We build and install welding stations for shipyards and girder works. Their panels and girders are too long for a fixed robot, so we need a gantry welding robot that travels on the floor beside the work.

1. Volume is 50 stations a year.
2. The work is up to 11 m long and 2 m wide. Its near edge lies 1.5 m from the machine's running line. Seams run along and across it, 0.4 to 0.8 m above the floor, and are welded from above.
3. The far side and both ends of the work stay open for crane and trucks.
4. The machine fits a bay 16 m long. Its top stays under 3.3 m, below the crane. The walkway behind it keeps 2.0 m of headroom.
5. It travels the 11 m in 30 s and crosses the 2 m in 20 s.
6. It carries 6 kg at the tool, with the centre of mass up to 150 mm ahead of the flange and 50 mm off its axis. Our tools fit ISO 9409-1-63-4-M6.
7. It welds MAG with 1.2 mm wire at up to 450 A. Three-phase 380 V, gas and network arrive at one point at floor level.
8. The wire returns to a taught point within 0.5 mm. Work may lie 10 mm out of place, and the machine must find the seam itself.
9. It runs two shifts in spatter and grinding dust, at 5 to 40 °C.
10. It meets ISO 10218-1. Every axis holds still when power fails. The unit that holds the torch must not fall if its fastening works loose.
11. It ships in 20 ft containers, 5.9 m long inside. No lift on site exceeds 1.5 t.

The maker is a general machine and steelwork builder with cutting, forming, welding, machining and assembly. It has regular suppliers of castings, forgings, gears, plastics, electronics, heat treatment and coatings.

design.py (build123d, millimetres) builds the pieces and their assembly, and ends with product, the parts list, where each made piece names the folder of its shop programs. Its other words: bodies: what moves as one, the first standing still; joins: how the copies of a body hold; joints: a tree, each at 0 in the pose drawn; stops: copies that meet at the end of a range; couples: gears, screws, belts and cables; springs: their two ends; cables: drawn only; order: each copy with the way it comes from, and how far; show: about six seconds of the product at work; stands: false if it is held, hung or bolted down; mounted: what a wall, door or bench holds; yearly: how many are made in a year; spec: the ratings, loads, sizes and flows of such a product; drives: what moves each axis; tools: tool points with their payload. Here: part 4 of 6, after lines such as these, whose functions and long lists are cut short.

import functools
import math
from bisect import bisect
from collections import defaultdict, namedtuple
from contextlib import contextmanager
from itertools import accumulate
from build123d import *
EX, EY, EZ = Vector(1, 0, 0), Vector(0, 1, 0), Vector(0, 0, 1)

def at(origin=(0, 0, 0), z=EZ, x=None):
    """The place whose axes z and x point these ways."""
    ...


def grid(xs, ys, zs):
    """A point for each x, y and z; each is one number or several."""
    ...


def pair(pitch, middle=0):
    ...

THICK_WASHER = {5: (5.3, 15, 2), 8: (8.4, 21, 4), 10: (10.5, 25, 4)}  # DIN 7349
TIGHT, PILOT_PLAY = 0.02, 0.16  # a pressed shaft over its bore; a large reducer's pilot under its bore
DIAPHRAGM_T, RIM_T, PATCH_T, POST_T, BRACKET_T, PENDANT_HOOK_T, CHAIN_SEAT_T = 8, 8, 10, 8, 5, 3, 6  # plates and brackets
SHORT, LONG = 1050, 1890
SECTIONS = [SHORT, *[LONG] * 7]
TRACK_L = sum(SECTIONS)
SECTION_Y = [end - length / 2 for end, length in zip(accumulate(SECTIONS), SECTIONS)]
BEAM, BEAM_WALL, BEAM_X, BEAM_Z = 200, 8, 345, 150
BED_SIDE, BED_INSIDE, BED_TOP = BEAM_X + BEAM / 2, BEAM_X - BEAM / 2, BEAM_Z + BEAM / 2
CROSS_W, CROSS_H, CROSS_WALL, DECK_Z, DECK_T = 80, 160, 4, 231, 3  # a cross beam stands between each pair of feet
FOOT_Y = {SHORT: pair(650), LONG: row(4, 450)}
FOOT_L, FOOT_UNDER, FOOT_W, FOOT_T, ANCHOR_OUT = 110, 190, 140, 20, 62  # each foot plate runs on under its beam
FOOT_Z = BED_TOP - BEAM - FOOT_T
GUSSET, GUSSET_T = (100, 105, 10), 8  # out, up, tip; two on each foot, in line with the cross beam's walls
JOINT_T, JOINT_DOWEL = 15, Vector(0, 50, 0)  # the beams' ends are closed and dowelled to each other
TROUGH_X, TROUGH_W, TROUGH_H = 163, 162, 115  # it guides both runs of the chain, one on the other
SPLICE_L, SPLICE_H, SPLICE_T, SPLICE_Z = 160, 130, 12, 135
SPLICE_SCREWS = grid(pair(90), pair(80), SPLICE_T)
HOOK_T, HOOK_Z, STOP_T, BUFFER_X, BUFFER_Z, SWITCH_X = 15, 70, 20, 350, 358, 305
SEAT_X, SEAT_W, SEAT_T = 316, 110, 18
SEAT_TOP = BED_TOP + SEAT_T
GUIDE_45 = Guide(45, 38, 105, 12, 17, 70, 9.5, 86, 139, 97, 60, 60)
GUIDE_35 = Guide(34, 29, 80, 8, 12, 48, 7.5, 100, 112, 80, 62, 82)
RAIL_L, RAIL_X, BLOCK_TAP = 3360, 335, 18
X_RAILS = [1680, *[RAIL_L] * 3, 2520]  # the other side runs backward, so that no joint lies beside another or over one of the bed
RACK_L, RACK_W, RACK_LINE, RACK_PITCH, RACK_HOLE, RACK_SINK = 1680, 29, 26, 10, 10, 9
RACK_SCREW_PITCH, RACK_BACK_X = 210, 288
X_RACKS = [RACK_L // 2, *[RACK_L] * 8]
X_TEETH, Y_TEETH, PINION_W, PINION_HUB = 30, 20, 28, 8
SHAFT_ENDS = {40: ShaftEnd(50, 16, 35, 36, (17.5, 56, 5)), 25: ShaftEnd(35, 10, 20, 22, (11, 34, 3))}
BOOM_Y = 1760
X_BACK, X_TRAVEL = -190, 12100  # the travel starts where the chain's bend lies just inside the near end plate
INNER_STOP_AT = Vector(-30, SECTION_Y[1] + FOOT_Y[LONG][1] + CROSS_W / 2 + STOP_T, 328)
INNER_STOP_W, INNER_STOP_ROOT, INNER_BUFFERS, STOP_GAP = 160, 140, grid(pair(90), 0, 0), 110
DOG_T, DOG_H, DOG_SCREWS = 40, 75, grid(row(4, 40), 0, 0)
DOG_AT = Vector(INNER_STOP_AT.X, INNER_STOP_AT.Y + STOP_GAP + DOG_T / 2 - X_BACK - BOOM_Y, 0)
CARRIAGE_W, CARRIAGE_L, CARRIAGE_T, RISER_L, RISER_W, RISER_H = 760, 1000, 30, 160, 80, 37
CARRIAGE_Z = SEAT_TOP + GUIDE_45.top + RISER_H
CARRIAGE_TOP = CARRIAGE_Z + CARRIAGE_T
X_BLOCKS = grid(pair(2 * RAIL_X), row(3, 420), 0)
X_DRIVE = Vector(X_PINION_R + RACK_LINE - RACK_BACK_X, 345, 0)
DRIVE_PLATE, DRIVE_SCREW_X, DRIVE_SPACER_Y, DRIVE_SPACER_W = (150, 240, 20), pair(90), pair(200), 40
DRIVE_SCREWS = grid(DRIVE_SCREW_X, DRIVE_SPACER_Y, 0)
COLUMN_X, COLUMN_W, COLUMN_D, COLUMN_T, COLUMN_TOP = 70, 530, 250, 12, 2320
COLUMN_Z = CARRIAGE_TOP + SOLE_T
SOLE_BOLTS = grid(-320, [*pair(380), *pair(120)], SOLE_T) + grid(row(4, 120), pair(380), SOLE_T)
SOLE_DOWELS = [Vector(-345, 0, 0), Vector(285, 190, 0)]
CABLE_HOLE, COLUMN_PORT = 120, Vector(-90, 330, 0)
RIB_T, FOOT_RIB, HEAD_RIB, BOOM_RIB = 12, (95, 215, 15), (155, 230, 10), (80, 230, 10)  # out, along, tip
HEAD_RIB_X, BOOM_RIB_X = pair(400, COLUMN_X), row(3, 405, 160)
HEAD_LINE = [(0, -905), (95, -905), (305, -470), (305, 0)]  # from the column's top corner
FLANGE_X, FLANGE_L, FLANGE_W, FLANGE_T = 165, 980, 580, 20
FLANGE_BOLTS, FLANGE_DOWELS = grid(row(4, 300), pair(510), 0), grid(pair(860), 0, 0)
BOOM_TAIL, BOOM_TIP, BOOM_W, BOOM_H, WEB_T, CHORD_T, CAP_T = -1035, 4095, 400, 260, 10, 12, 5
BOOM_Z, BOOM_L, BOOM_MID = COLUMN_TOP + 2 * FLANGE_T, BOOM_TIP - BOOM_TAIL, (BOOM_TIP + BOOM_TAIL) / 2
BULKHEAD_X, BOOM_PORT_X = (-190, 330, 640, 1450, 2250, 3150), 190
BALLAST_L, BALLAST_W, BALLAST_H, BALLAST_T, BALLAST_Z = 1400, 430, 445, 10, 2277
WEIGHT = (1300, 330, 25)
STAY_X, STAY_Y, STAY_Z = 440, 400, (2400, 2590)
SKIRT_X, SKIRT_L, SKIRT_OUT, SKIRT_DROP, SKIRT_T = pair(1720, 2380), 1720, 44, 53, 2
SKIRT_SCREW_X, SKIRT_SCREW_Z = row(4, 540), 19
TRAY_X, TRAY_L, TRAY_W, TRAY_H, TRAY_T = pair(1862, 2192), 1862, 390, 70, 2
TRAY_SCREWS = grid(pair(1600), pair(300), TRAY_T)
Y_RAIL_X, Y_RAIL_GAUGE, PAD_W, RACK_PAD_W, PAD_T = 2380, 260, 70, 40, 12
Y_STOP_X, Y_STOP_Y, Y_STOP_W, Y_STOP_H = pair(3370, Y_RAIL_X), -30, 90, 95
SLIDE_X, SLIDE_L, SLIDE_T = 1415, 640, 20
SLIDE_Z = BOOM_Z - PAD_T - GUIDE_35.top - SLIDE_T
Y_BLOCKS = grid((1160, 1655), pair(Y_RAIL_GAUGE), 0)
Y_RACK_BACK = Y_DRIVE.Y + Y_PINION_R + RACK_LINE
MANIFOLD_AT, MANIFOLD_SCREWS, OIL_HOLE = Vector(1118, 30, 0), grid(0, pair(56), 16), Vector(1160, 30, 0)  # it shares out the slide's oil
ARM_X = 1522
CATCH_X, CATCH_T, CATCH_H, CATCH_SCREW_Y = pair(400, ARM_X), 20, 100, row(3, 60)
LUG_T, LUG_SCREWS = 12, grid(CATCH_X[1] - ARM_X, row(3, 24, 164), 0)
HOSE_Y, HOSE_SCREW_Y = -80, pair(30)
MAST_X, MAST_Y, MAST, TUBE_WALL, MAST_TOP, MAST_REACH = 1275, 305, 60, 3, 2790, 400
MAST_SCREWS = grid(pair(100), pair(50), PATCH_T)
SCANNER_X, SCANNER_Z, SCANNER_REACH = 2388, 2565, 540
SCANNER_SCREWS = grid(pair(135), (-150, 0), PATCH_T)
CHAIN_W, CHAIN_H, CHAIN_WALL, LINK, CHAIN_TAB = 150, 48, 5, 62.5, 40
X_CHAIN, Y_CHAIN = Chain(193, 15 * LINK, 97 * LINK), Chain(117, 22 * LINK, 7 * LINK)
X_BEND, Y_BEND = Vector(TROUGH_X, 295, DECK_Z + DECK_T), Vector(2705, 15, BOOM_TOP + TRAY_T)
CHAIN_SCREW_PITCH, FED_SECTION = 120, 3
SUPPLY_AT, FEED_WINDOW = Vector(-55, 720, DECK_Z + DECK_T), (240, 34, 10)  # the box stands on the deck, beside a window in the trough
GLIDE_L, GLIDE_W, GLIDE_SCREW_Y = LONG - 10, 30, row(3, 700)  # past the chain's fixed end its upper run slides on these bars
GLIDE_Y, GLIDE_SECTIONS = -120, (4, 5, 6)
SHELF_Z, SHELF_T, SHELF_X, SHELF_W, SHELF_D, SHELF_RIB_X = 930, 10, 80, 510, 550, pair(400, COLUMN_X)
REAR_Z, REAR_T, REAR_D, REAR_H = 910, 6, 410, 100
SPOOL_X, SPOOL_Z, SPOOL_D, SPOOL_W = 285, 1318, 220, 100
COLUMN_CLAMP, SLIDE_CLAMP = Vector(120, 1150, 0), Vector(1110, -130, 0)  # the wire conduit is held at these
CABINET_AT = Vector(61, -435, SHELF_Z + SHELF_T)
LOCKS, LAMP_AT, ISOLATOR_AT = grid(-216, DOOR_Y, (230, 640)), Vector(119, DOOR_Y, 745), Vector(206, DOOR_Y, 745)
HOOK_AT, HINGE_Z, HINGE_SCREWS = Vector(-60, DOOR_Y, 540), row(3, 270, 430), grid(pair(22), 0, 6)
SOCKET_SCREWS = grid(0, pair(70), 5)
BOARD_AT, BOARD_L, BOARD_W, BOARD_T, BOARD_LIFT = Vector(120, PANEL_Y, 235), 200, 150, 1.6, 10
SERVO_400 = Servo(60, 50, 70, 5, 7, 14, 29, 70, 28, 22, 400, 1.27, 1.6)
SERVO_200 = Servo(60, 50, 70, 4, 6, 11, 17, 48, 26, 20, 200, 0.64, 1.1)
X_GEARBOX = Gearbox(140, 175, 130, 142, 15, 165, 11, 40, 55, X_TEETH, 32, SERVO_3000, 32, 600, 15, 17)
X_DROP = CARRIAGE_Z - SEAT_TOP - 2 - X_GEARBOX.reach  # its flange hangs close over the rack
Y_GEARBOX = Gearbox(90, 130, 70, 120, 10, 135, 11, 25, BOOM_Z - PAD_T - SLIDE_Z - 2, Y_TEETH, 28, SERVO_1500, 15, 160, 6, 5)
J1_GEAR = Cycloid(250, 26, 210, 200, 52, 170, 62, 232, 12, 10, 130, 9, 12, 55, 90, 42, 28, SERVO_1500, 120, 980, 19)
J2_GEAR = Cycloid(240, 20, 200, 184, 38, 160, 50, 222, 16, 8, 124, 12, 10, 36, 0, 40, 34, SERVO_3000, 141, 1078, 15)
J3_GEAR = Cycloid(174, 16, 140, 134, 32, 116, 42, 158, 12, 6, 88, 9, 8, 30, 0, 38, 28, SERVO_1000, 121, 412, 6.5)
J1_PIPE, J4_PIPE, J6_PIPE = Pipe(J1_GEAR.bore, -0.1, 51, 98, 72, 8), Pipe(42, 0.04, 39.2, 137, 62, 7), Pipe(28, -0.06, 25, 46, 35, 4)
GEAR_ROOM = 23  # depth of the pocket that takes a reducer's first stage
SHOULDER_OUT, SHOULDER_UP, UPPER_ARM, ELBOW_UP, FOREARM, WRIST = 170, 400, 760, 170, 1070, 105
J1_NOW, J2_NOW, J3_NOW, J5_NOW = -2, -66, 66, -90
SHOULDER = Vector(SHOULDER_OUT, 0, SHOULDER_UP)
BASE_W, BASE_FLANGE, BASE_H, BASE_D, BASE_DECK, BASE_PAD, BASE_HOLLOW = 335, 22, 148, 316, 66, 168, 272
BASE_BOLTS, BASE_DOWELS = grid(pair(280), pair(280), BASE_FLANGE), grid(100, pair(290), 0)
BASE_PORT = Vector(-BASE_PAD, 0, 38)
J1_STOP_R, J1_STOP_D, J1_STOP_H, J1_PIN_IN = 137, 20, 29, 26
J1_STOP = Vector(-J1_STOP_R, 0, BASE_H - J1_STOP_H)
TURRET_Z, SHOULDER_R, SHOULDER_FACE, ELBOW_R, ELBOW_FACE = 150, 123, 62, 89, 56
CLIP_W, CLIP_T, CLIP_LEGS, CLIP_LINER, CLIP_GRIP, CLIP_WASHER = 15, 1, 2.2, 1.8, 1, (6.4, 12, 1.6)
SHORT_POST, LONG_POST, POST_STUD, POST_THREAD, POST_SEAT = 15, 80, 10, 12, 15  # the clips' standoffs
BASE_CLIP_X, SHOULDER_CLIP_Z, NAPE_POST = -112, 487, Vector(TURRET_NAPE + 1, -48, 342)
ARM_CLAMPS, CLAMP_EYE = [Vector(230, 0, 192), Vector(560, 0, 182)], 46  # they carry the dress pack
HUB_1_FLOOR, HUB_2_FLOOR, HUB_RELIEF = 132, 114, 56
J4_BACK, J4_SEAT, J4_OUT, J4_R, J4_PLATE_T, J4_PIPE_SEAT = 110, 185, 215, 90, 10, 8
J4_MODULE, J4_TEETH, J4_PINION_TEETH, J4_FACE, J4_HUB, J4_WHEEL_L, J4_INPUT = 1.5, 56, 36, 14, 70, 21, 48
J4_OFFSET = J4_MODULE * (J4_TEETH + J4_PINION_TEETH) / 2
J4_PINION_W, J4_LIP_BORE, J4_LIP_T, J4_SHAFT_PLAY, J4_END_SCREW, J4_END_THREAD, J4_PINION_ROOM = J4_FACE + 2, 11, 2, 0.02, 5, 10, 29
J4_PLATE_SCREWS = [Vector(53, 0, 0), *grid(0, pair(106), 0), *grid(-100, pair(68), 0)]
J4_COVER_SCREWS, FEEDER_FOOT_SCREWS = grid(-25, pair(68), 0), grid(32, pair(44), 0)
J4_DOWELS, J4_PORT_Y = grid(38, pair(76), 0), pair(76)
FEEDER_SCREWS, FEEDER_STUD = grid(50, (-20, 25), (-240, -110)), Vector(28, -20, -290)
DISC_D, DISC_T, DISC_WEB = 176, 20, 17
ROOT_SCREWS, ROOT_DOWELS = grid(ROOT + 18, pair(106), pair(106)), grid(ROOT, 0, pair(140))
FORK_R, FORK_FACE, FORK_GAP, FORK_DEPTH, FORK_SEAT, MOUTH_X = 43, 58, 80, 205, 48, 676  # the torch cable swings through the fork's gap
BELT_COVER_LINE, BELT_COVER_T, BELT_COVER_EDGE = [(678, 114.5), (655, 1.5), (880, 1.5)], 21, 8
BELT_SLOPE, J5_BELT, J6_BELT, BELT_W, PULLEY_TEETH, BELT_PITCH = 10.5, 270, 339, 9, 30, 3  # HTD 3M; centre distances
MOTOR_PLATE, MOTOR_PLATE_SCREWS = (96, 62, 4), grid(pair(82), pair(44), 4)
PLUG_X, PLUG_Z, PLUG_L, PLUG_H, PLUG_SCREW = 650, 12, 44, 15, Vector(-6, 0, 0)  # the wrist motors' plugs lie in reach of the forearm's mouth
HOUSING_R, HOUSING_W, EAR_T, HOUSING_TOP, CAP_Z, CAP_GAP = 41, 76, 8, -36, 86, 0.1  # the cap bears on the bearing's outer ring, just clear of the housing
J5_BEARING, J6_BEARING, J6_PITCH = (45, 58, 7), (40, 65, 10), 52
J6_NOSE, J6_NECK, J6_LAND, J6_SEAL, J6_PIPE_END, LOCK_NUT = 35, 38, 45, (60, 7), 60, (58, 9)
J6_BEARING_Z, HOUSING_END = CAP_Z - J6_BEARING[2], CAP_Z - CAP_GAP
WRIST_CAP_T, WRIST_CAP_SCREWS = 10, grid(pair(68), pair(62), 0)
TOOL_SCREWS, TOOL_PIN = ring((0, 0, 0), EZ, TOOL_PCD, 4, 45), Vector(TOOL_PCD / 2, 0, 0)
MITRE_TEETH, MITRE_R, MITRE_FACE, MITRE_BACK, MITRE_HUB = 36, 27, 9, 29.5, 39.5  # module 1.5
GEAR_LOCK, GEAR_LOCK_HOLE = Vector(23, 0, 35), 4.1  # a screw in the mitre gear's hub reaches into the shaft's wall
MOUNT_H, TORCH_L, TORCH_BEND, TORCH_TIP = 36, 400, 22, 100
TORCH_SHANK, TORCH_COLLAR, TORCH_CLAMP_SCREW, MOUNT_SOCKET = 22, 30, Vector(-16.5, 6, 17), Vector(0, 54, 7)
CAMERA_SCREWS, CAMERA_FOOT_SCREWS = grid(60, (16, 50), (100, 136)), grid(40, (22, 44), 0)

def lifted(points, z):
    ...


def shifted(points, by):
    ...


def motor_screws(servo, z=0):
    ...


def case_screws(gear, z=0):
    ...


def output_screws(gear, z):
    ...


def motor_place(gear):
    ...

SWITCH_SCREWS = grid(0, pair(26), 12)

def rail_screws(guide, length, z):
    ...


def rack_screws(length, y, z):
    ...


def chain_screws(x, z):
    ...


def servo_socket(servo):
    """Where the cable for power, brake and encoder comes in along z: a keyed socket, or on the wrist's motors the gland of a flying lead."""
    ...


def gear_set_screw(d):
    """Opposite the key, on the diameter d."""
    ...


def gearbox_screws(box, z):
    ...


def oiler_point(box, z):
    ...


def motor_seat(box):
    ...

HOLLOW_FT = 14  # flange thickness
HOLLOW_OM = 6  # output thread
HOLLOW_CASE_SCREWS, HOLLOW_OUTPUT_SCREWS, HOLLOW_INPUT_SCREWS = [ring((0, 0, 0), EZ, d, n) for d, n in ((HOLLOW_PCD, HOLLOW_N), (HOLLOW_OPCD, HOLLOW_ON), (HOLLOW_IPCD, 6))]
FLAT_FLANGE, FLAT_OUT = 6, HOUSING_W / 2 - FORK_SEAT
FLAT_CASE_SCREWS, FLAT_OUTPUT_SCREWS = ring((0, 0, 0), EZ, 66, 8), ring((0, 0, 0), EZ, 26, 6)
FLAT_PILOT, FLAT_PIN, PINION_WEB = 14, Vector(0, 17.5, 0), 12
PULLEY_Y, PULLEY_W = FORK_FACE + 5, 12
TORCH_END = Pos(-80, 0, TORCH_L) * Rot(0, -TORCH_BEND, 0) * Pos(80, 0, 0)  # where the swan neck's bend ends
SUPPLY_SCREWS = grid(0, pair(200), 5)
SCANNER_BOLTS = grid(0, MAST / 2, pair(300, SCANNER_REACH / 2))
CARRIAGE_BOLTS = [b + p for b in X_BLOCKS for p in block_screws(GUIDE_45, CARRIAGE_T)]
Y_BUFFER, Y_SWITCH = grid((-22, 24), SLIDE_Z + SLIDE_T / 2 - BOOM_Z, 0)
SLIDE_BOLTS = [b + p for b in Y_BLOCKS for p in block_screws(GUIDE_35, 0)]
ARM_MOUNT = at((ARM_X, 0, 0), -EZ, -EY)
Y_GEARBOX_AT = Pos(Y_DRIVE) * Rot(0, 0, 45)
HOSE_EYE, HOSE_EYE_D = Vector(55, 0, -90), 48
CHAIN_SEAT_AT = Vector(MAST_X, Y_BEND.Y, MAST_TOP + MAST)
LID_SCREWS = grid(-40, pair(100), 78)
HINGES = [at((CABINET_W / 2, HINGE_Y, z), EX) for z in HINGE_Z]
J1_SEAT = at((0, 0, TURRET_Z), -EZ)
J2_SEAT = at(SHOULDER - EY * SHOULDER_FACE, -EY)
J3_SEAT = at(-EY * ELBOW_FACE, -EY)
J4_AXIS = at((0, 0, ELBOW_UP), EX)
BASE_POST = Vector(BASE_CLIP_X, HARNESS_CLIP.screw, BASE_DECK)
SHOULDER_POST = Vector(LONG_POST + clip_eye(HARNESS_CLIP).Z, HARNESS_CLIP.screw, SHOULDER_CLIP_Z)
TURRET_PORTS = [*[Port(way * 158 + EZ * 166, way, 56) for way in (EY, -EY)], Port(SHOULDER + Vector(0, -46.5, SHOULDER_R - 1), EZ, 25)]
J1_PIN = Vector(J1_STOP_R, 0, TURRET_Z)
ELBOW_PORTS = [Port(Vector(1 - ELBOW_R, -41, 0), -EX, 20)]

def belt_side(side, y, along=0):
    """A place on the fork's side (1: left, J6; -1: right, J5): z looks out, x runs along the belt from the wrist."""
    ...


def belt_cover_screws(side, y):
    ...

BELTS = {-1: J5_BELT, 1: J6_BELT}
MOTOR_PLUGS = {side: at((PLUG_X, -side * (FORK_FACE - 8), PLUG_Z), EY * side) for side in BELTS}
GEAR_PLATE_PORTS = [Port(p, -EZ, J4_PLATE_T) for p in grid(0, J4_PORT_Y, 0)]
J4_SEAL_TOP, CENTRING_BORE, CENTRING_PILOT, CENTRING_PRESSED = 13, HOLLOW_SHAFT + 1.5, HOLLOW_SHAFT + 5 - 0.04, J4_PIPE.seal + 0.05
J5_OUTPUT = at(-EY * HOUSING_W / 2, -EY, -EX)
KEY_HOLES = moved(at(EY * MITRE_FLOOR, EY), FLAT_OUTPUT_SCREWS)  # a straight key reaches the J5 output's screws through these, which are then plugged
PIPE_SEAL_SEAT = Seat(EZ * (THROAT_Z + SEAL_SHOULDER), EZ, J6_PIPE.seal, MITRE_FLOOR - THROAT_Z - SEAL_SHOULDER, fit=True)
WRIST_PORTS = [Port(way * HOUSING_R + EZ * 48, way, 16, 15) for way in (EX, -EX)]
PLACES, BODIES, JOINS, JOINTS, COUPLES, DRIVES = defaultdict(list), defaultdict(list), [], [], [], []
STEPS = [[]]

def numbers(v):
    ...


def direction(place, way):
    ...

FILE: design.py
def copy_of(name, body, place):
    PLACES[name].append(place)
    BODIES[body].append(f"{name}-{len(PLACES[name])}")
    return BODIES[body][-1]


def step(copies, way, travel):
    STEPS[-1].append({"put": list(copies), "from": numbers(way), "travel": travel})


def then_out(*moves):
    """The last step's way goes on by these moves."""
    last = STEPS[-1].pop()
    STEPS[-1].append({"put": last["put"], "path": [numbers(Vector(last["from"]) * last["travel"]), *map(numbers, moves)]})


def one_by_one(centre, way, far, *moves):
    """The last step's copies come singly, each from its own side of the centre."""
    last = STEPS[-1].pop()
    for copy in last["put"]:
        name, number = copy.rsplit("-", 1)
        step([copy], last["from"], last["travel"] + 6)
        then_out(way * far * math.copysign(1, way.dot(PLACES[name][int(number) - 1].position - centre.position)), *moves)


def put(name, body, places, way=EZ, travel=80, on=(), join="weld"):
    """Copies of a piece that come from their own direction way, each joined to the copies on."""
    places = places if isinstance(places, list) else [places]
    copies, batches = [copy_of(name, body, place) for place in places], defaultdict(list)
    for copy, place in zip(copies, places):
        batches[tuple(numbers(direction(place, way)))].append(copy)
        JOINS.extend([copy, other, join] for other in on)
    for toward, batch in batches.items():
        step(batch, toward, travel)
    return copies


def unit(parts, place, way=EZ, travel=80):
    """The parts (name, body, place in the unit) of one bought unit, which go in together."""
    copies = [copy_of(name, body, place * (inside[0] if inside else Pos())) for name, body, *inside in parts]
    step(copies, direction(place, way), travel)
    return copies


def screws(body, size, length, places, points, way=EZ, kind="Screw"):
    """Socket screws are of class 12.9. All go in with thread locker, which also seals those that reach a grease room"""
    places = places if isinstance(places, list) else [places]
    return put(f"{kind} M{size}x{length}", body, [place * at(p, way) for place in places for p in points], EZ, length + 2)


def weld_nuts(body, size, sheet, places, points, wall, *moves):
    """Behind a sheet that is too thin for a thread"""
    put(f"Weld nut M{size}", body, [place * at(p, -EZ) for place in places for p in lifted(points, -wall)], travel=30, on=sheet)
    then_out(*moves)


@contextmanager
def group(name, way, travel):
    """What is put inside is built aside, and comes in as one."""
    STEPS.append([])
    yield
    steps = STEPS.pop()
    STEPS[-1].append({"group": name, "steps": steps})
    step(["@" + name], way, travel)


def hinge(name, on, moves, place, **more):
    JOINTS.append({"name": name, "type": "hinge", "on": on, "moves": moves, "at": numbers(place.position), "axis": numbers(direction(place, EZ)), **more})


def couple(follows, drive, ratio, between, **more):
    COUPLES.append({"follows": follows, "drive": drive, "ratio": ratio, "between": between, **more})


MOTORS = {}


def motor(axis, servo, body, place, turn=0):
    name = f"Servo {servo.watts} W"
    stator, rotor, *_ = unit([(f"{name} stator", body), (f"{name} rotor", f"{axis} rotor", Rot(0, 0, turn)), (f"{name} brake", body), (f"{name} encoder", body)], place, -EZ)
    hinge(f"{axis} rotor", body, f"{axis} rotor", place)
    rated, peak, speed = RATINGS[axis]
    DRIVES.append({"joint": axis, "by": [stator, rotor], "rated": rated, "peak": peak, "speed": speed, "brake": True})
    MOTORS[axis] = (body, place * servo_socket(servo))
    return rotor


def geared_motor(axis, servo, body, place):
    """A motor with its reducer's input gear keyed on."""
    with group(f"{axis} motor", direction(place, -EZ), 160):
        rotor = motor(axis, servo, body, place)
        pinion, = put(f"{axis} input gear", f"{axis} rotor", place)
        put("Set screw", f"{axis} rotor", place * at(gear_set_screw(servo.shaft + TIGHT + 10), -EX), travel=30)
    screws(body, servo.screw, 25 if servo.screw == 8 else 20, place, motor_screws(servo, -servo.flange), -EZ)
    return pinion


def travel_drive(axis, box, body, place, turn, sense):
    """Gearbox, rack pinion and motor, which go in and come out as one."""
    end, tip = SHAFT_ENDS[box.shaft], place * Pos(0, 0, box.reach)
    with group(f"{axis} drive", direction(place, -EZ), 160):
        case, shaft = unit([(f"{axis} gearbox case", body), (f"{axis} gearbox output", f"{axis} pinion", Rot(0, 0, turn))], place)
        pinion, = put("Rack pinion" if box is Y_GEARBOX else "Large rack pinion", f"{axis} pinion", tip * Rot(0, 0, turn), on=[shaft], join="press")
        put(f"{axis} pinion washer", f"{axis} pinion", tip)
        screws(f"{axis} pinion", end.bolt, end.length, tip, [EZ * end.washer[2]], kind="Bolt")
        hinge(f"{axis} pinion", body, f"{axis} pinion", place)
        sun = geared_motor(axis, box.servo, body, place * motor_seat(box))
    rack = min(range(len(PLACES["Rack"])), key=lambda k: (PLACES["Rack"][k].position - place.position).length)
    couple(f"{axis} pinion", axis, sense * 360 / (box.teeth * RACK_PITCH), [pinion, f"Rack-{rack + 1}"], unit=True)
    couple(f"{axis} rotor", f"{axis} pinion", box.ratio, [sun, shaft], unit=True)

def arm_drive(axis, gear, body, other, place, sense):
    """A cycloidal reducer whose case, like its motor, is bolted to body. The faces of motor and output take liquid sealant"""
    with group(f"{axis} reducer", direction(place, EZ), 100):
        case, output = unit([(f"{axis} reducer case", body), (f"{axis} reducer output", other)], place)
        if gear.offset:
            put(f"{axis} pipe", other, place * Pos(0, 0, gear.out_h - J1_PIPE.length), -EZ, 100, on=[output], join="glue")
        put(f"{axis} O-ring", body, place * Pos(0, 0, -4), -EZ, 30)
    screws(body, gear.screw, {10: 35, 8: 25, 6: 20}[gear.screw], place, case_screws(gear, gear.flange - gear.screw - 1))
    pinion = geared_motor(axis, gear.servo, body, place * motor_place(gear))
    couple(f"{axis} rotor", axis, sense * gear.ratio, [pinion, output], unit=True)


def rib_at(root, out, along, t=RIB_T):
    return at(Vector(root) - out.cross(along) * t / 2, out.cross(along), out)


def end_stop(name, body, place, buffer, switch):
    """The switch looks along the travel and trips 85 from its face, past the range's end and ahead of the buffer."""
    put(name, body, place * Pos(buffer), travel=17)
    put("Limit switch", body, place * Pos(switch), travel=30)
    screws(body, 4, 20, place * Pos(switch), SWITCH_SCREWS)


# At the joint: rated and peak (N or N m), from motor torque x ratio x efficiency and no more than the reducer bears;
# speed, at no more than 4100 rpm of the large motors and 6000 of the 60 frames
RATINGS = {"X": (5600, 12000, 500), "Y": (2100, 4500, 150), "J1": (460, 1350, 190), "J2": (1070, 2690, 170), "J3": (305, 900, 200), "J4": (68, 200, 400), "J5": (24, 51, 400), "J6": (16, 37, 700)}
GANTRY = Pos(0, BOOM_Y, 0)
DECK = GANTRY * Pos(0, 0, CARRIAGE_TOP)
CABINET = GANTRY * Pos(CABINET_AT)
SLIDE = GANTRY * Pos(0, 0, SLIDE_Z)
BASE = SLIDE * ARM_MOUNT
TURRET = BASE * Rot(0, 0, J1_NOW)
UPPER = TURRET * Pos(SHOULDER) * Rot(0, J2_NOW, 0) * at(z=-EY, x=EZ)
ELBOW = TURRET * Pos(SHOULDER) * Rot(0, J2_NOW, 0) * Pos(0, 0, UPPER_ARM) * Rot(0, J3_NOW, 0)
FORE = ELBOW * Pos(0, 0, ELBOW_UP)
HAND = FORE * Pos(FOREARM, 0, 0) * Rot(0, 90 + J5_NOW, 0)
TOOL = HAND * Pos(0, 0, WRIST + MOUNT_H)

JOINTS.append({"name": "X", "type": "slide", "on": "track", "moves": "gantry", "at": [RAIL_X, BOOM_Y, SEAT_TOP + GUIDE_45.h], "axis": [0, 1, 0], "range": [X_BACK, X_BACK + X_TRAVEL]})
JOINTS.append({"name": "Y", "type": "slide", "on": "gantry", "moves": "slide", "at": [ARM_X, BOOM_Y, SLIDE_Z + SLIDE_T], "axis": [1, 0, 0], "range": [-250, 2150]})
hinge("J1", "slide", "turret", BASE * Pos(0, 0, TURRET_Z), range=[-170 - J1_NOW, 170 - J1_NOW])
hinge("J2", "turret", "upper arm", TURRET * at(SHOULDER, EY), range=[-90 - J2_NOW, 155 - J2_NOW])
hinge("J3", "upper arm", "elbow", ELBOW * at(z=EY), range=[-155 - J3_NOW, 86 - J3_NOW])
hinge("J4", "elbow", "forearm", ELBOW * J4_AXIS * Pos(0, 0, J4_OUT), range=[-155, 155])
hinge("J5", "forearm", "wrist", HAND * at(z=EY), range=[-133 - J5_NOW, 133 - J5_NOW])
hinge("J6", "wrist", "tool", HAND, range=[-220, 220])

# Track
SIDES = [Rot(0, 0, 0), Rot(0, 0, 180)]
HALVES = [(length, Pos(0, y, 0) * side) for length, y in zip(SECTIONS, SECTION_Y) for side in SIDES]
FEET = [half * Pos(BED_SIDE, y, 0) for length, half in HALVES for y in FOOT_Y[length]]
ENDS = [at((0, -STOP_T, 0), -EY), at((0, TRACK_L + STOP_T, 0), EY, -EX)]
INNER_STOP = at(INNER_STOP_AT, EY, -EX)
KIND = {SHORT: "Short", LONG: "Long"}
X_CHAIN_AT, X_FEED = at(X_BEND, EZ, EY), Pos(0, SECTION_Y[FED_SECTION], 0) * Pos(SUPPLY_AT)
TRACK_EARTH = X_FEED * Pos(-60, 130, 0)
GLIDES = [Pos(x, SECTION_Y[k] + GLIDE_Y, DECK_Z + DECK_T) for k in GLIDE_SECTIONS for x in pair(CHAIN_SCREW_PITCH, TROUGH_X)]
ANCHORS = []
for k, (length, y) in enumerate(zip(SECTIONS, SECTION_Y)):
    middle = Pos(0, y, 0)
    with group(f"bed section {k + 1}", EY, 30):  # pushed onto the dowels of the last one and levelled; then its anchors are grouted
        beams = put(f"{KIND[length]} beam", "track", middle)
        ties = put("Cross beam", "track", [middle * Pos(0, c, DECK_Z - CROSS_H / 2) for c in FOOT_Y[length]], -EX, on=beams)
        beams += put(f"{KIND[length]} beam", "track", middle * SIDES[1], EX, on=ties)
        for beam, side in zip(beams, SIDES):
            feet = [middle * side * Pos(BED_SIDE, f, FOOT_Z) for f in FOOT_Y[length]]
            for foot, sole in zip(feet, put("Foot plate", "track", feet, -EZ, on=[beam])):
                put("Foot gusset", "track", [foot * rib_at((0, g, FOOT_T), EX, EZ, GUSSET_T) for g in pair(CROSS_W)], EX, on=[beam, sole])
            ANCHORS += put("Anchor", "track", [foot * Pos(ANCHOR_OUT, 0, -FOOT_Z) for foot in feet], -EZ)
            put("Nut M20", "track", [foot * Pos(ANCHOR_OUT, 0, FOOT_T) for foot in feet], travel=35)
            put("Lifting hook", "track", middle * side * at((BED_SIDE, HOOK_T / 2, HOOK_Z), -EY), EX, on=[beam])
            put(f"{KIND[length]} rail seat", "track", middle * side * at((SEAT_X, 0, BED_TOP), EZ, EY), on=[beam])
            for out in [-1] * (k > 0) + [1] * (k < len(SECTIONS) - 1):
                mouth = at((middle * side * Pos(BEAM_X, 0, BEAM_Z)).position + EY * out * length / 2, EY * out, -EX * out)
                cap = put("Joint plate", "track", mouth * Pos(0, 0, -JOINT_T), on=[beam])
                if out > 0:
                    put("Dowel 16x28", "track", mouth * Pos(JOINT_DOWEL - EZ * 14), on=cap, join="press")
        floor = put(f"{KIND[length]} deck", "track", middle * Pos(0, 0, DECK_Z), on=ties)
        duct = put("Feed trough" if k == FED_SECTION else f"{KIND[length]} trough", "track", middle, on=ties)
        if k == FED_SECTION:
            weld_nuts("track", 6, duct, [X_CHAIN_AT], chain_screws(X_CHAIN.lower, 0), DECK_T)
            weld_nuts("track", 6, floor, [X_FEED], SUPPLY_SCREWS, DECK_T)
            put("Earth stud", "track", TRACK_EARTH, on=floor)
        if k == 1:
            put("Inner stop", "track", INNER_STOP * Pos(0, 0, -STOP_T), EY, 160, on=ties[1:2])
        if k in (0, len(SECTIONS) - 1):
            end, (one, other) = ENDS[k > 0], beams[::-1] if k else beams
            put("Track stop", "track", end * Pos(0, 0, -STOP_T), EZ, on=[one])
            put("Track stop", "track", end * Rot(0, 180, 0), -EZ, on=[other])
SPLICES = [Pos(0, y, 0) * side * at((BED_SIDE, 0, SPLICE_Z), EX) for y in accumulate(SECTIONS[:-1]) for side in SIDES]
put("Splice plate", "track", SPLICES)
screws("track", 8, 20, SPLICES, SPLICE_SCREWS)
for x, lengths in zip(pair(2 * RAIL_X), (X_RAILS[::-1], X_RAILS)):
    for k, (length, end) in enumerate(zip(lengths, accumulate(lengths))):
        rail = at((x, end - length / 2, SEAT_TOP), EZ, EY)
        put("X rail" if length == RAIL_L else f"X rail {length}", "track", rail)
        screws("track", 12, 35, rail, rail_screws(GUIDE_45, length, GUIDE_45.h - GUIDE_45.sink))
        for p in X_BLOCKS[:3] * (k == 1):
            put("X block", "gantry", GANTRY * at((x, p.Y, SEAT_TOP), EZ, EY), EX, end + 100 - BOOM_Y - p.Y)
for length, end in zip(X_RACKS, accumulate(X_RACKS)):
    rack = at((-RACK_BACK_X, end - length / 2, SEAT_TOP), EZ, -EY)
    put("Rack" if length == RACK_L else "Half rack", "track", rack)
    screws("track", 8, 30, rack, rack_screws(length, RACK_HOLE, RACK_W - RACK_SINK))
FAR_STOP = ENDS[1] * Rot(0, 180, 0) * Pos(0, BUFFER_Z, STOP_T)
for stop, buffers, switch in ((INNER_STOP, INNER_BUFFERS, Vector()), (FAR_STOP, grid(pair(2 * BUFFER_X), 0, 0), -EX * SWITCH_X)):  # the switches stand clear of the chain
    end_stop("Track buffer", "track", stop, buffers[0], switch)
    put("Track buffer", "track", stop * Pos(buffers[1]), travel=17)
put("Glide bar", "track", GLIDES, travel=130)
screws("track", 5, 10, GLIDES, grid(0, GLIDE_SCREW_Y, CHAIN_WALL))
put("X chain lower run", "track", X_CHAIN_AT)
screws("track", 6, 16, X_CHAIN_AT, chain_screws(X_CHAIN.lower, 0))
put("Supply box", "track", X_FEED)
screws("track", 6, 16, X_FEED, SUPPLY_SCREWS)

# Carriage
put("Riser", "gantry", [GANTRY * at((p.X, p.Y, CARRIAGE_Z - RISER_H), EZ, EY) for p in X_BLOCKS])
with group("carriage", EZ, 300):
    carriage = put("Carriage plate", "gantry", GANTRY * Pos(0, 0, CARRIAGE_Z))
    put("Dowel 16x28", "gantry", [DECK * Pos(p + Vector(COLUMN_X, 0, -14)) for p in SOLE_DOWELS], on=carriage, join="press")
    X_GEARBOX_AT = GANTRY * at(X_DRIVE + EZ * (CARRIAGE_Z - X_DROP), -EZ)
    put("Drive spacer", "gantry", [X_GEARBOX_AT * Pos(0, y, -X_DROP) for y in DRIVE_SPACER_Y])
    put("Drive plate", "gantry", X_GEARBOX_AT)
    put("Thick washer", "gantry", [DECK * Pos(X_DRIVE + p) for p in DRIVE_SCREWS])
    screws("gantry", 10, 100, DECK * Pos(X_DRIVE), lifted(DRIVE_SCREWS, THICK_WASHER[10][2]))
    put("Pinion oiler", "gantry", X_GEARBOX_AT * Pos(oiler_point(X_GEARBOX, DRIVE_PLATE[2])))
    put("Stop dog", "gantry", GANTRY * at(DOG_AT + EZ * CARRIAGE_Z, -EZ))
    screws("gantry", 10, 100, PLACES["Stop dog"], lifted(DOG_SCREWS, DOG_H))
screws("gantry", 10, 70, DECK, lifted(CARRIAGE_BOLTS, -11))
travel_drive("X", X_GEARBOX, "gantry", X_GEARBOX_AT, 180 / X_TEETH, -1)
screws("gantry", 10, 30, X_GEARBOX_AT, gearbox_screws(X_GEARBOX, -X_GEARBOX.flange_t), -EZ)

# Column
COLUMN = GANTRY * Pos(COLUMN_X, 0, 0)
FRONT, SIDE = COLUMN_D / 2, COLUMN_W / 2
REAR = COLUMN * Pos(0, FRONT, REAR_Z)
SPOOL = GANTRY * at((SPOOL_X, FRONT, SPOOL_Z), EY)
COLUMN_EARTH = COLUMN * at((0, -FRONT, COLUMN_Z + COLUMN_PORT.Y + 60), -EY)
ASSIST = COLUMN * at((COLUMN_CLAMP.X, FRONT, COLUMN_Z + COLUMN_CLAMP.Y), EY, -EX)


with group("column", EZ, 500):
    sole = put("Column sole", "gantry", COLUMN * Pos(0, 0, CARRIAGE_TOP))
    back = put("Column face", "gantry", COLUMN * at((0, FRONT, COLUMN_Z), -EY), EY, on=sole)
    put("Column diaphragm", "gantry", [COLUMN * Pos(0, 0, z) for z in (SHELF_Z + 100, COLUMN_TOP + HEAD_LINE[0][1], COLUMN_TOP + HEAD_LINE[2][1])], -EY, on=back)
    sides = put("Column side", "gantry", [COLUMN * side * at((SIDE - COLUMN_T, 0, COLUMN_Z), EX) for side in SIDES], on=sole + back)
    front = put("Column face", "gantry", COLUMN * at((0, COLUMN_T - FRONT, COLUMN_Z), -EY), on=sole + sides)
    rim = put("Head rim", "gantry", COLUMN * at((SIDE, 0, COLUMN_TOP), -EY), EX, on=sides[:1])
    put("Head cheek", "gantry", COLUMN * at((SIDE, COLUMN_T - FRONT, COLUMN_TOP), -EY), EZ, on=rim + front)
    put("Head cheek", "gantry", COLUMN * at((SIDE, FRONT, COLUMN_TOP), -EY), -EZ, on=rim + back)
    head = put("Head flange", "gantry", GANTRY * Pos(FLANGE_X, 0, COLUMN_TOP), on=front + back + rim)
    put("Dowel 16x28", "gantry", [GANTRY * Pos(p + Vector(FLANGE_X, 0, COLUMN_TOP + FLANGE_T - 14)) for p in FLANGE_DOWELS], on=head, join="press")
    for face, flank, out in ((front, sides[1:], -1), (back, sides[:1], 1)):
        put("Foot rib", "gantry", [COLUMN * rib_at((x, out * FRONT, COLUMN_Z), EY * out, EZ) for x in pair(COLUMN_W - 3 * RIB_T)], EX, 120, on=face + sole)
        put("Foot rib", "gantry", [COLUMN * rib_at((out * SIDE, y, COLUMN_Z), EX * out, EZ) for y in pair(COLUMN_D - 4 * RIB_T)], EX, 120, on=flank + sole)
        put("Head rib", "gantry", [GANTRY * rib_at((x, out * FRONT, COLUMN_TOP), EY * out, -EZ) for x in HEAD_RIB_X], EX, 180, on=face + head)
    ribs = put("Shelf rib", "gantry", [GANTRY * rib_at((x, -FRONT, SHELF_Z), -EY, -EZ) for x in SHELF_RIB_X], EX, on=front)
    put("Cabinet shelf", "gantry", GANTRY * Pos(0, 0, SHELF_Z), on=ribs + front)
    ribs = put("Rear rib", "gantry", [GANTRY * rib_at((x, FRONT, REAR_Z), EY, -EZ) for x in (-100, COLUMN_X + SIDE - 25)], EX, on=back)
    put("Rear shelf", "gantry", REAR, on=ribs + back)
    put("Spool spindle", "gantry", SPOOL, on=back)
    put("Earth stud", "gantry", COLUMN_EARTH, on=front)
    for face, out in ((front, -1), (back, 1)):
        put("Port grommet", "gantry", COLUMN * at((COLUMN_PORT.X, out * (FRONT - COLUMN_T), COLUMN_Z + COLUMN_PORT.Y), EY * out), on=face, join="snap")
screws("gantry", 20, 50, DECK * Pos(COLUMN_X, 0, 0), SOLE_BOLTS[:4], kind="Bolt")
then_out(-EX * 500)
screws("gantry", 20, 50, DECK * Pos(COLUMN_X, 0, 0), SOLE_BOLTS[4:], kind="Bolt")
one_by_one(COLUMN, EY + EX * 0.3, 700)

# Boom
BOOM = GANTRY * Pos(0, 0, BOOM_Z)
BALLAST = GANTRY * Pos(BOOM_TAIL - BALLAST_W / 2, 0, BALLAST_Z)
PAD_X = pair(RACK_L, Y_RAIL_X)
with group("boom", EZ, 200):
    floor = put("Boom floor", "gantry", BOOM)
    put("Boom diaphragm", "gantry", [BOOM * at((x, 0, BOOM_H / 2), EX) for x in BULKHEAD_X], EY, on=floor)
    webs = put("Boom web", "gantry", BOOM * at((0, WEB_T - BOOM_W / 2, 0), -EY), EZ, on=floor) + put("Boom web", "gantry", BOOM * at((0, BOOM_W / 2, 0), -EY), -EZ, on=floor)
    roof = put("Boom roof", "gantry", BOOM * Pos(0, 0, BOOM_H - CHORD_T), on=webs)
    put("Boom cap", "gantry", BOOM * at((BOOM_TIP, 0, BOOM_H / 2), EX), on=webs)
    flange = put("Head flange", "gantry", BOOM * at((FLANGE_X, 0, 0), -EZ), on=webs)
    wall = put("Ballast side", "gantry", BALLAST * at((BALLAST_W / 2 - BALLAST_T, 0, BALLAST_H / 2), EX), -EZ, on=webs + roof + floor)
    for web, out in zip(webs, (-1, 1)):
        put("Boom rib", "gantry", [BOOM * rib_at((x, out * BOOM_W / 2, 0), EY * out, EZ) for x in BOOM_RIB_X], EX, 100, on=[web] + flange)
        put("Tail stay", "gantry", [GANTRY * rib_at((BOOM_TAIL, out * BOOM_W / 2, z), EX, EY * out) for z in STAY_Z], EY, 520, on=[web] + wall)
    stack = bottom = put("Ballast lid", "gantry", BALLAST * at(x=EY), EY, on=wall)
    for k in range(2):
        stack = put("Ballast weight", "gantry", BALLAST * at((20 * k - 10, 0, BALLAST_T + k * WEIGHT[2]), x=EY), EY, 450, on=stack)
    top = put("Ballast lid", "gantry", BALLAST * at((0, 0, BALLAST_H - BALLAST_T), x=EY), on=wall)
    wall += put("Ballast side", "gantry", BALLAST * at((-BALLAST_W / 2, 0, BALLAST_H / 2), EX), -EZ, on=bottom + top)
    put("Ballast end", "gantry", [BALLAST * side * at((0, BALLAST_T - BALLAST_L / 2, BALLAST_H / 2), -EY) for side in SIDES], on=wall)
    for x in PAD_X:
        put("Rail pad", "gantry", [BOOM * at((x, y, 0), -EZ) for y in pair(Y_RAIL_GAUGE)], on=floor)
        put("Rack pad", "gantry", BOOM * at((x, Y_RACK_BACK - RACK_HOLE, 0), -EZ), on=floor)
    Y_STOPS = [BOOM * at((Y_STOP_X[0], Y_STOP_Y, 0), EX), BOOM * at((Y_STOP_X[1], Y_STOP_Y, 0), -EX, -EY)]
    put("Slide stop", "gantry", [stop * Pos(0, 0, -STOP_T) for stop in Y_STOPS], -EY, on=floor)
    put("Port grommet", "gantry", BOOM * Pos(BOOM_PORT_X, 0, BOOM_H - CHORD_T), on=roof, join="snap")
    rails = [BOOM * at((Y_RAIL_X, y, -PAD_T), -EZ) for y in pair(Y_RAIL_GAUGE)]
    put("Y rail", "gantry", rails)
    screws("gantry", 8, 25, rails, rail_screws(GUIDE_35, RAIL_L, GUIDE_35.h - GUIDE_35.sink))
    for x in PAD_X:
        rack = BOOM * at((x, Y_RACK_BACK, -PAD_T), -EZ)
        put("Rack", "gantry", rack)
        screws("gantry", 8, 30, rack, rack_screws(RACK_L, RACK_HOLE, RACK_W - RACK_SINK))
    for blocks in (Y_BLOCKS[:2], Y_BLOCKS[2:]):
        put("Y block", "slide", [BOOM * at(p - EZ * PAD_T, -EZ) for p in blocks], EX, BOOM_TIP + 100 - blocks[0].X)
    for stop in Y_STOPS:
        end_stop("Slide buffer", "gantry", stop, Y_BUFFER, Y_SWITCH)
        then_out(direction(stop, EZ * 15), -EZ * 200)
screws("gantry", 20, 65, BOOM * Pos(FLANGE_X, 0, 0), FLANGE_BOLTS, kind="Bolt")
put("Nut M20", "gantry", [GANTRY * at(p + Vector(FLANGE_X, 0, COLUMN_TOP), -EZ) for p in FLANGE_BOLTS], travel=30)
one_by_one(BOOM, EY, 700)

# Slide
CATCHES = [SLIDE * Pos(x, 0, 0) for x in CATCH_X]
with group("slide", -EZ, 200):
    slide = put("Slide plate", "slide", SLIDE)
    put("Dowel 12x28", "slide", BASE * Pos(BASE_DOWELS[0] - EZ * 16), on=slide, join="press")
    put("Diamond pin 12x26", "slide", BASE * at(BASE_DOWELS[1], EZ, EY), on=slide, join="press")
    put("Catch plate", "slide", CATCHES, -EZ)
    screws("slide", 10, 35, CATCHES, grid(0, CATCH_SCREW_Y, SLIDE_T))
    put("Pinion oiler", "slide", SLIDE * Y_GEARBOX_AT * Pos(oiler_point(Y_GEARBOX, SLIDE_T)))
screws("slide", 10, 25, SLIDE, lifted(SLIDE_BOLTS, 11), -EZ)
travel_drive("Y", Y_GEARBOX, "slide", SLIDE * Y_GEARBOX_AT, -45, 1)
put("Small thick washer", "slide", [SLIDE * Y_GEARBOX_AT * at(p, -EZ) for p in gearbox_screws(Y_GEARBOX, -Y_GEARBOX.flange_t)], travel=30)
screws("slide", 8, 30, SLIDE * Y_GEARBOX_AT, gearbox_screws(Y_GEARBOX, -Y_GEARBOX.flange_t - THICK_WASHER[8][2]), -EZ)
put("Oil manifold", "slide", SLIDE * at(MANIFOLD_AT, -EZ))
screws("slide", 6, 25, PLACES["Oil manifold"], MANIFOLD_SCREWS)
SLIDE_EYE = SLIDE * at(SLIDE_CLAMP, -EZ, -EY)
put("Hose clamp", "slide", SLIDE_EYE)

# Arm
J4 = ELBOW * J4_AXIS
GEAR_PLATE = J4 * Pos(0, 0, J4_BACK - J4_PLATE_T)
BASE_SOCKET = BASE * at(BASE_PORT, -EX, EZ)
NAPE_FOOT = at(NAPE_POST, -EX)


def wrist_belt(axis, side, shaft):
    """The motor in the forearm's belly, and the belt from it to the reducer's input shaft."""
    seat, turn = FORE * belt_side(side, FORK_FACE, BELTS[side]), 90 * (side > 0)
    with group(f"{axis} motor", direction(seat, EZ), 130):
        rotor = motor(axis, SERVO_200, "forearm", seat * Rot(0, 0, -turn), turn)
        put("Motor plate", "forearm", seat)
        screws("forearm", 4, 10, seat, motor_screws(SERVO_200, -SERVO_200.flange), -EZ)
    screws("forearm", 4, 12, seat, MOTOR_PLATE_SCREWS)
    pulleys = put("Pulley", f"{axis} rotor", FORE * belt_side(side, PULLEY_Y, BELTS[side]), on=[rotor], join="press")
    pulleys += put("Pulley", f"{axis} input", FORE * belt_side(side, PULLEY_Y), on=[shaft], join="press")
    belt = copy_of(f"{axis} belt", "forearm", FORE * belt_side(side, PULLEY_Y + (PULLEY_W - BELT_W) / 2))
    STEPS[-1].append({"put": [belt], "in_place": "threaded"})  # the endless belt is slipped on while the motor plate is slack
    COUPLES.append({"follows": f"{axis} rotor", "drive": f"{axis} input", "between": pulleys, "belt": belt})
    put("Left belt cover" if side > 0 else "Right belt cover", "forearm", FORE, EY * side)
    screws("forearm", 4, 25, FORE, belt_cover_screws(side, FORK_FACE + BELT_COVER_T - 4), EY * side)


def flat_reducer(axis, driven, place, output_place):
    """A wrist reducer, with the pin that clocks what its output carries."""
    case, output, wave = unit([(f"{axis} reducer case", "forearm"), (f"{axis} reducer output", driven, place.inverse() * output_place), (f"{axis} reducer input", f"{axis} input")], place)
    put("Dowel 4x10", driven, output_place * at(FLAT_PIN + EZ * (FLAT_OUT + 5), -EZ), travel=20, on=[output], join="press")
    return output, wave


def plugs(body, place, ports):
    put("Grease plug", body, [place * at(port.mouth - port.way * 0.5, port.way) for port in ports], travel=12)


def harness_clip(name, body, foot, length):
    """A clip on its standoff; the screw draws it shut round the cables."""
    top = foot * Pos(0, 0, length)
    put(f"Standoff M6x{length}", body, foot, travel=POST_STUD + 2)
    unit([(f"{name} band", body), (f"{name} liner", body)], top, travel=15)
    put("Washer M6", body, top * Pos(0, 0, CLIP_LEGS), travel=15)
    screws(body, 6, 12, top, [EZ * (CLIP_LEGS + CLIP_WASHER[2])])

with group("arm", -EZ, 250):
    turret = put("Turret", "turret", TURRET)
    put("J1 seal", "turret", TURRET * J1_SEAT * Pos(0, 0, -GEAR_ROOM - J1_PIPE.width), on=turret, join="press")
    put("Dowel 16x50", "turret", TURRET * at(J1_PIN + EZ * J1_PIN_IN, -EZ), on=turret, join="press")
    plugs("turret", TURRET, TURRET_PORTS)
    harness_clip("Harness clip", "turret", TURRET * at(SHOULDER_POST, -EX), LONG_POST)
    harness_clip("Small clip", "turret", TURRET * NAPE_FOOT, SHORT_POST)
    arm_drive("J1", J1_GEAR, "turret", "slide", TURRET * J1_SEAT, -1)
    with group("base", direction(BASE, -EZ), 120):
        put("Arm base", "slide", BASE)
        put("Stop post", "slide", BASE * Pos(J1_STOP))
    screws("slide", 12, 40, BASE, output_screws(J1_GEAR, BASE_DECK), -EZ)
    put("Connector", "slide", BASE_SOCKET)
    screws("slide", 4, 12, BASE_SOCKET, SOCKET_SCREWS)
    harness_clip("Harness clip", "slide", BASE * at(BASE_POST, -EZ, EY), SHORT_POST)
    arm_drive("J2", J2_GEAR, "turret", "upper arm", TURRET * J2_SEAT, -1)
    PLACES["J2 reducer output"] = [UPPER * Pos(0, 0, SHOULDER_FACE)]  # each output is turned with its link
    put("Upper arm", "upper arm", UPPER)
    screws("upper arm", 10, 35, UPPER, output_screws(J2_GEAR, HUB_1_FLOOR))
    with group("elbow", direction(ELBOW, EY), 100):
        elbow = put("Elbow", "elbow", ELBOW)
        put("Dowel 6x18", "elbow", J4 * at(J4_DOWELS[0] + EZ * (J4_BACK + 9), -EZ), travel=20, on=elbow, join="press")
        put("Diamond pin 6x16", "elbow", J4 * at(J4_DOWELS[1] + EZ * J4_BACK, -EZ, EY), travel=20, on=elbow, join="press")
        plugs("elbow", ELBOW, ELBOW_PORTS)
        arm_drive("J3", J3_GEAR, "elbow", "upper arm", ELBOW * J3_SEAT, 1)
        with group("J4 reducer", direction(J4, EZ), 120):
            case, output, wave = unit([("J4 reducer case", "elbow"), ("J4 reducer output", "forearm"), ("J4 reducer input", "J4 input")], J4 * Pos(0, 0, J4_SEAT))
            WHEEL = J4 * Pos(0, 0, J4_SEAT - J4_INPUT - J4_WHEEL_L)
            wheel = put("J4 wheel", "J4 input", WHEEL, -EZ)
            screws("J4 input", 4, 25, WHEEL, HOLLOW_INPUT_SCREWS, -EZ)
        screws("elbow", 6, 30, J4, lifted(HOLLOW_CASE_SCREWS, J4_SEAT + HOLLOW_FT))
        with group("J4 motor", direction(J4, -EZ), 150):
            seat = GEAR_PLATE * Pos(-J4_OFFSET, 0, 0)
            lid = put("Gear plate", "elbow", GEAR_PLATE)
            pipe = put("J4 pipe", "elbow", GEAR_PLATE * Pos(0, 0, J4_PLATE_T - J4_PIPE_SEAT), on=lid, join="press")
            plugs("elbow", GEAR_PLATE, GEAR_PLATE_PORTS)
            rotor = motor("J4", SERVO_400, "elbow", seat, 180 / J4_PINION_TEETH)
            screws("elbow", 5, 16, seat, motor_screws(SERVO_400, -SERVO_400.flange), -EZ)
            pinion_end = seat * Pos(0, 0, SERVO_400.reach + J4_LIP_T)
            pinion = put("J4 pinion", "J4 rotor", pinion_end * Pos(0, 0, -J4_PINION_W) * Rot(0, 0, 180 / J4_PINION_TEETH))
            put("Shaft end washer", "J4 rotor", pinion_end)
            screws("J4 rotor", J4_END_SCREW, 12, pinion_end, [EZ * THICK_WASHER[J4_END_SCREW][2]])
        screws("elbow", 5, 16, GEAR_PLATE, lifted(J4_PLATE_SCREWS, 5.5), -EZ)
        put("Motor cover", "elbow", GEAR_PLATE, -EZ, 160)
        screws("elbow", 4, 12, GEAR_PLATE, lifted(J4_COVER_SCREWS, -5), -EZ)
        hinge("J4 input", "elbow", "J4 input", J4 * Pos(0, 0, J4_SEAT))
        couple("J4 input", "J4", -50, [wave, output], unit=True)
        couple("J4 rotor", "J4 input", -J4_TEETH / J4_PINION_TEETH, pinion + wheel)
    PLACES["J1 reducer output"] = [BASE * J1_SEAT]
    PLACES["J3 reducer output"] = [UPPER * Pos(UPPER_ARM, 0, ELBOW_FACE)]
    screws("upper arm", 8, 30, UPPER * Pos(UPPER_ARM, 0, 0), output_screws(J3_GEAR, HUB_2_FLOOR))
    screws("upper arm", 8, 12, UPPER, [(0, 0, HUB_1_FLOOR - 1), (UPPER_ARM, 0, HUB_2_FLOOR - 1)])
    put("Hose clamp", "upper arm", [UPPER * Pos(p) for p in ARM_CLAMPS])
    with group("forearm disc", direction(J4, EZ), 80):
        hub = put("Forearm disc", "forearm", J4 * Pos(0, 0, J4_OUT))
        put("J4 seal", "forearm", J4 * Pos(0, 0, J4_OUT + J4_SEAL_TOP - J4_PIPE.width), -EZ, on=hub, join="press")
        put("Centring ring", "forearm", J4 * Pos(0, 0, J4_OUT), -EZ, on=hub, join="press")
    screws("forearm", HOLLOW_OM, 25, J4, lifted(HOLLOW_OUTPUT_SCREWS, J4_OUT + DISC_WEB))
    put("J4 bush", "elbow", PLACES["J4 pipe"][0] * Pos(0, 0, J4_PIPE.length), on=pipe, join="press")
    put("Dowel 6x18", "forearm", FORE * at(ROOT_DOWELS[0] - EX * 9, EX), on=hub, join="press")
    put("Diamond pin 6x16", "forearm", FORE * at(ROOT_DOWELS[1], EX, EZ), on=hub, join="press")
    with group("forearm", direction(FORE, EX), 80):
        put("Forearm", "forearm", FORE)
        for holder in MOTOR_PLUGS.values():
            put("Motor plug", "forearm", FORE * holder, travel=FORK_FACE - 8 - PLUG_H)
            then_out(direction(FORE, EX * (MOUTH_X - PLUG_X)), direction(FORE, -EZ * 120))
            screws("forearm", 4, 12, FORE * holder, [PLUG_SCREW - EZ * 8], -EZ)
    screws("forearm", 8, 30, FORE, ROOT_SCREWS, EX)
    one_by_one(FORE, direction(FORE, EY), 300)

    housing = put("Wrist housing", "wrist", HAND, EX, 120)
    put("J6 seal", "wrist", HAND * Pos(PIPE_SEAL_SEAT.floor), on=housing, join="press")
    RIGHT, LEFT, CROSS_AXIS = FORE * belt_side(-1, FORK_SEAT), FORE * belt_side(1, FORK_SEAT), HAND * at(z=EY) * Rot(0, 0, 180 / MITRE_TEETH)
    with group("J5 reducer", direction(RIGHT, EZ), 80):
        j5_output, j5_wave = flat_reducer("J5", "wrist", RIGHT, HAND * J5_OUTPUT * Pos(0, 0, -FLAT_OUT))
    screws("wrist", 4, 16, HAND * J5_OUTPUT, lifted(FLAT_OUTPUT_SCREWS, -EAR_T), -EZ)
    then_out(direction(HAND, -EZ * 70))
    put("Access plug", "wrist", [HAND * at(p + EY, EY) for p in KEY_HOLES], travel=50)
    with group("hollow shaft", direction(HAND, EZ), 150):  # built up on the bench
        shaft = put("Hollow shaft", "tool", HAND)
        put("Diamond pin 6x14", "tool", HAND * Pos(TOOL_PIN + EZ * WRIST), on=shaft, join="press")
        with group("wrist cap", direction(HAND, -EZ), 90):
            cap = put("Wrist cap", "wrist", HAND * Pos(0, 0, CAP_Z))
            put("Lip seal", "wrist", HAND * Pos(0, 0, CAP_Z + WRIST_CAP_T - J6_SEAL[1]), on=cap, join="press")
        rings = unit([("J6 bearing outer", "wrist"), ("J6 bearing inner", "tool")], HAND * Pos(0, 0, J6_BEARING_Z), -EZ)
        JOINS.append([rings[1], shaft[0], "press"])
        put("Lock nut", "tool", HAND * at(EZ * J6_BEARING_Z, -EZ))
        put("Shim", "tool", HAND * Pos(0, 0, MITRE_HUB), -EZ)
        gear = put("Mitre gear", "tool", HAND, -EZ, on=shaft, join="glue")
        put("Locking screw", "tool", HAND * at(GEAR_LOCK - EX * 0.5, EX), travel=30)
        pipe = put("J6 pipe", "tool", HAND * at(EZ * J6_PIPE_END, -EZ), on=shaft, join="glue")
    screws("wrist", 4, 20, HAND, lifted(WRIST_CAP_SCREWS, CAP_Z + WRIST_CAP_T))
    put("Cable bush", "tool", PLACES["J6 pipe"][0] * Pos(0, 0, J6_PIPE.length), on=pipe, join="press")
    with group("J6 reducer", direction(LEFT, EZ), 80):  # its sealed bearing slides into the housing and closes it
        j6_output, j6_wave = flat_reducer("J6", "J6 pinion", LEFT, CROSS_AXIS * Pos(0, 0, FORK_SEAT))
        with group("mitre pinion", direction(CROSS_AXIS, -EZ), 30):
            pinion = put("Mitre pinion", "J6 pinion", CROSS_AXIS)
            rings = unit([("J5 bearing outer", "wrist"), ("J5 bearing inner", "J6 pinion")], CROSS_AXIS * Pos(0, 0, HOUSING_W / 2 - J5_BEARING[2]))
            JOINS.append([rings[1], pinion[0], "press"])
        screws("J6 pinion", 4, 20, CROSS_AXIS, lifted(FLAT_OUTPUT_SCREWS, HOUSING_W / 2 - PINION_WEB), -EZ)
    screws("forearm", 3, 12, [RIGHT, LEFT], lifted(FLAT_CASE_SCREWS, FLAT_FLANGE))
    plugs("wrist", HAND, WRIST_PORTS)
    hinge("J5 input", "forearm", "J5 input", RIGHT)
    hinge("J6 pinion", "wrist", "J6 pinion", CROSS_AXIS * Pos(0, 0, HOUSING_W / 2 - J5_BEARING[2]))
    hinge("J6 input", "forearm", "J6 input", LEFT)
    couple("J5 input", "J5", 80, [j5_wave, j5_output], unit=True)
    couple("J6 pinion", "J6", -1, pinion + gear)
    couple("J6 input", "J6 pinion", -50, [j6_wave, j6_output], unit=True)
    wrist_belt("J5", -1, j5_wave)
    wrist_belt("J6", 1, j6_wave)
    DRIVES[-1]["with"] = "J5"
screws("slide", 16, 40, BASE, BASE_BOLTS)
one_by_one(BASE, EY, 700)
for k, corner in enumerate(grid((-1, 1), (-1, 1), 0)):
    under = SLIDE * Pos(ARM_X, 0, -CATCH_H)
    with group(f"catch {k + 1}", -EZ, 20):
        last = put("Catch lug", "slide", under * at(-EZ * LUG_T / 2, EZ * corner.X * corner.Y, EX * corner.X) * Pos(0, 0, -LUG_T / 2))
        put("Catch post", "slide", under * Pos(corner * BASE_BOLTS[-1].X), on=last)
    then_out(EY * corner.Y * 400)
    screws("slide", 8, 25, under, [(corner.X * p.X, corner.Y * p.Y, -LUG_T) for p in LUG_SCREWS], -EZ)
HOSES = CATCHES[1] * Pos(0, HOSE_Y, -CATCH_H)
bracket = put("Hose bracket", "slide", HOSES, EX)
put("Hose grommet", "slide", [HOSES * Pos(HOSE_EYE.X, 0, z) for z in (-BRACKET_T, HOSE_EYE.Z)], -EZ, 20, on=bracket, join="snap")
then_out(EX * 120)
screws("slide", 8, 16, HOSES, grid(0, HOSE_SCREW_Y, -BRACKET_T), -EZ)

# Wire feeder, torch and seam camera
put("Feeder bracket", "elbow", GEAR_PLATE, EX)
screws("elbow", 6, 16, GEAR_PLATE, lifted(FEEDER_FOOT_SCREWS, -BRACKET_T), -EZ)
put("Wire feeder", "elbow", GEAR_PLATE, EY, 120)
screws("elbow", 6, 16, GEAR_PLATE, shifted(FEEDER_SCREWS, EX * BRACKET_T), EX)
sensor = unit([("Torch mount", "tool"), ("Torch clamp", "tool", Pos(0, 0, MOUNT_H))], HAND * Pos(0, 0, WRIST))
screws("tool", 6, 20, HAND, lifted(TOOL_SCREWS, WRIST + 12.5))
torch = unit([("Torch", "tool"), ("Gas nozzle", "tool", TORCH_END)], TOOL, travel=60)
screws("tool", 5, 16, TOOL, [TORCH_CLAMP_SCREW], EY)
JOINS.append([sensor[1], torch[0], "clamp"])
put("Camera bracket", "tool", TOOL)
screws("tool", 5, 12, TOOL, lifted(CAMERA_FOOT_SCREWS, BRACKET_T))
put("Seam camera", "tool", TOOL, EX)
screws("tool", 4, 50, TOOL, shifted(CAMERA_SCREWS, EX * 46), EX)

# On the boom: skirts, tray, chain, mast and scanner
for x in SKIRT_X:
    put("Boom skirt", "gantry", [BOOM * Pos(x, 0, 0) * side for side in SIDES], EY, 15)
screws("gantry", 6, 10, PLACES["Boom skirt"], grid(SKIRT_SCREW_X, BOOM_W / 2 + SKIRT_T, SKIRT_SCREW_Z), EY)
for x in TRAY_X:
    put("Chain tray", "gantry", BOOM * Pos(x, 0, BOOM_H))
screws("gantry", 6, 10, PLACES["Chain tray"], TRAY_SCREWS)
Y_CHAIN_AT, MAST_FOOT, CHAIN_SEAT = GANTRY * at(Y_BEND, EZ, -EX), SLIDE * Pos(MAST_X, MAST_Y, SLIDE_T), GANTRY * Pos(CHAIN_SEAT_AT)
put("Y chain lower run", "gantry", Y_CHAIN_AT)
screws("gantry", 6, 16, Y_CHAIN_AT, chain_screws(Y_CHAIN.lower, 0))
with group("mast", EY, 500):
    last = put("Mast foot", "slide", MAST_FOOT)
    last = put("Mast", "slide", MAST_FOOT * Pos(0, 0, PATCH_T), on=last)
    last = put("Mast arm", "slide", GANTRY * at((MAST_X, MAST_Y + MAST / 2 + 10, MAST_TOP + MAST / 2), -EY), EY, on=last)
    put("Chain seat", "slide", CHAIN_SEAT, on=last)
screws("slide", 8, 25, MAST_FOOT, MAST_SCREWS)
put("Y chain upper run", "slide", Y_CHAIN_AT, travel=150)
screws("slide", 6, 12, Y_CHAIN_AT, chain_screws(Y_CHAIN.upper, 2 * Y_CHAIN.r))
put("Chain lid", "slide", CHAIN_SEAT)
screws("slide", 6, 8, CHAIN_SEAT, shifted(LID_SCREWS, -EX * TRAY_T), -EX)
SCANNER = GANTRY * at((SCANNER_X, -BOOM_W / 2 - PATCH_T, SCANNER_Z), -EY)
with group("scanner bracket", -EY, 100):
    last = put("Scanner foot", "gantry", SCANNER * Pos(0, 0, -PATCH_T))
    last = put("Scanner arm", "gantry", SCANNER, on=last)
    put("Scanner cap", "gantry", SCANNER * Pos(0, 0, SCANNER_REACH), on=last)
screws("gantry", 10, 20, SCANNER, lifted(SCANNER_SCREWS, 0))
put("Scanner", "gantry", SCANNER, -EY, 30)
screws("gantry", 6, 16, SCANNER, shifted(SCANNER_BOLTS, EY * (TUBE_WALL - MAST)), EY)
then_out(EZ * MAST)

# Cabinet
BOARD = CABINET * at(BOARD_AT, -EY)
PENDANT = CABINET * at(HOOK_AT, -EY)
DOOR_HINGES = [CABINET * place for place in HINGES]
LOCK_PLACES = {name: CABINET * at(p, -EY) for name, p in zip(("lower lock", "upper lock"), LOCKS)}


def panel_nut(places, wall, name="Panel nut", body="gantry"):
    put(name, body, [place * at((0, 0, -wall), -EZ) for place in places], travel=42)
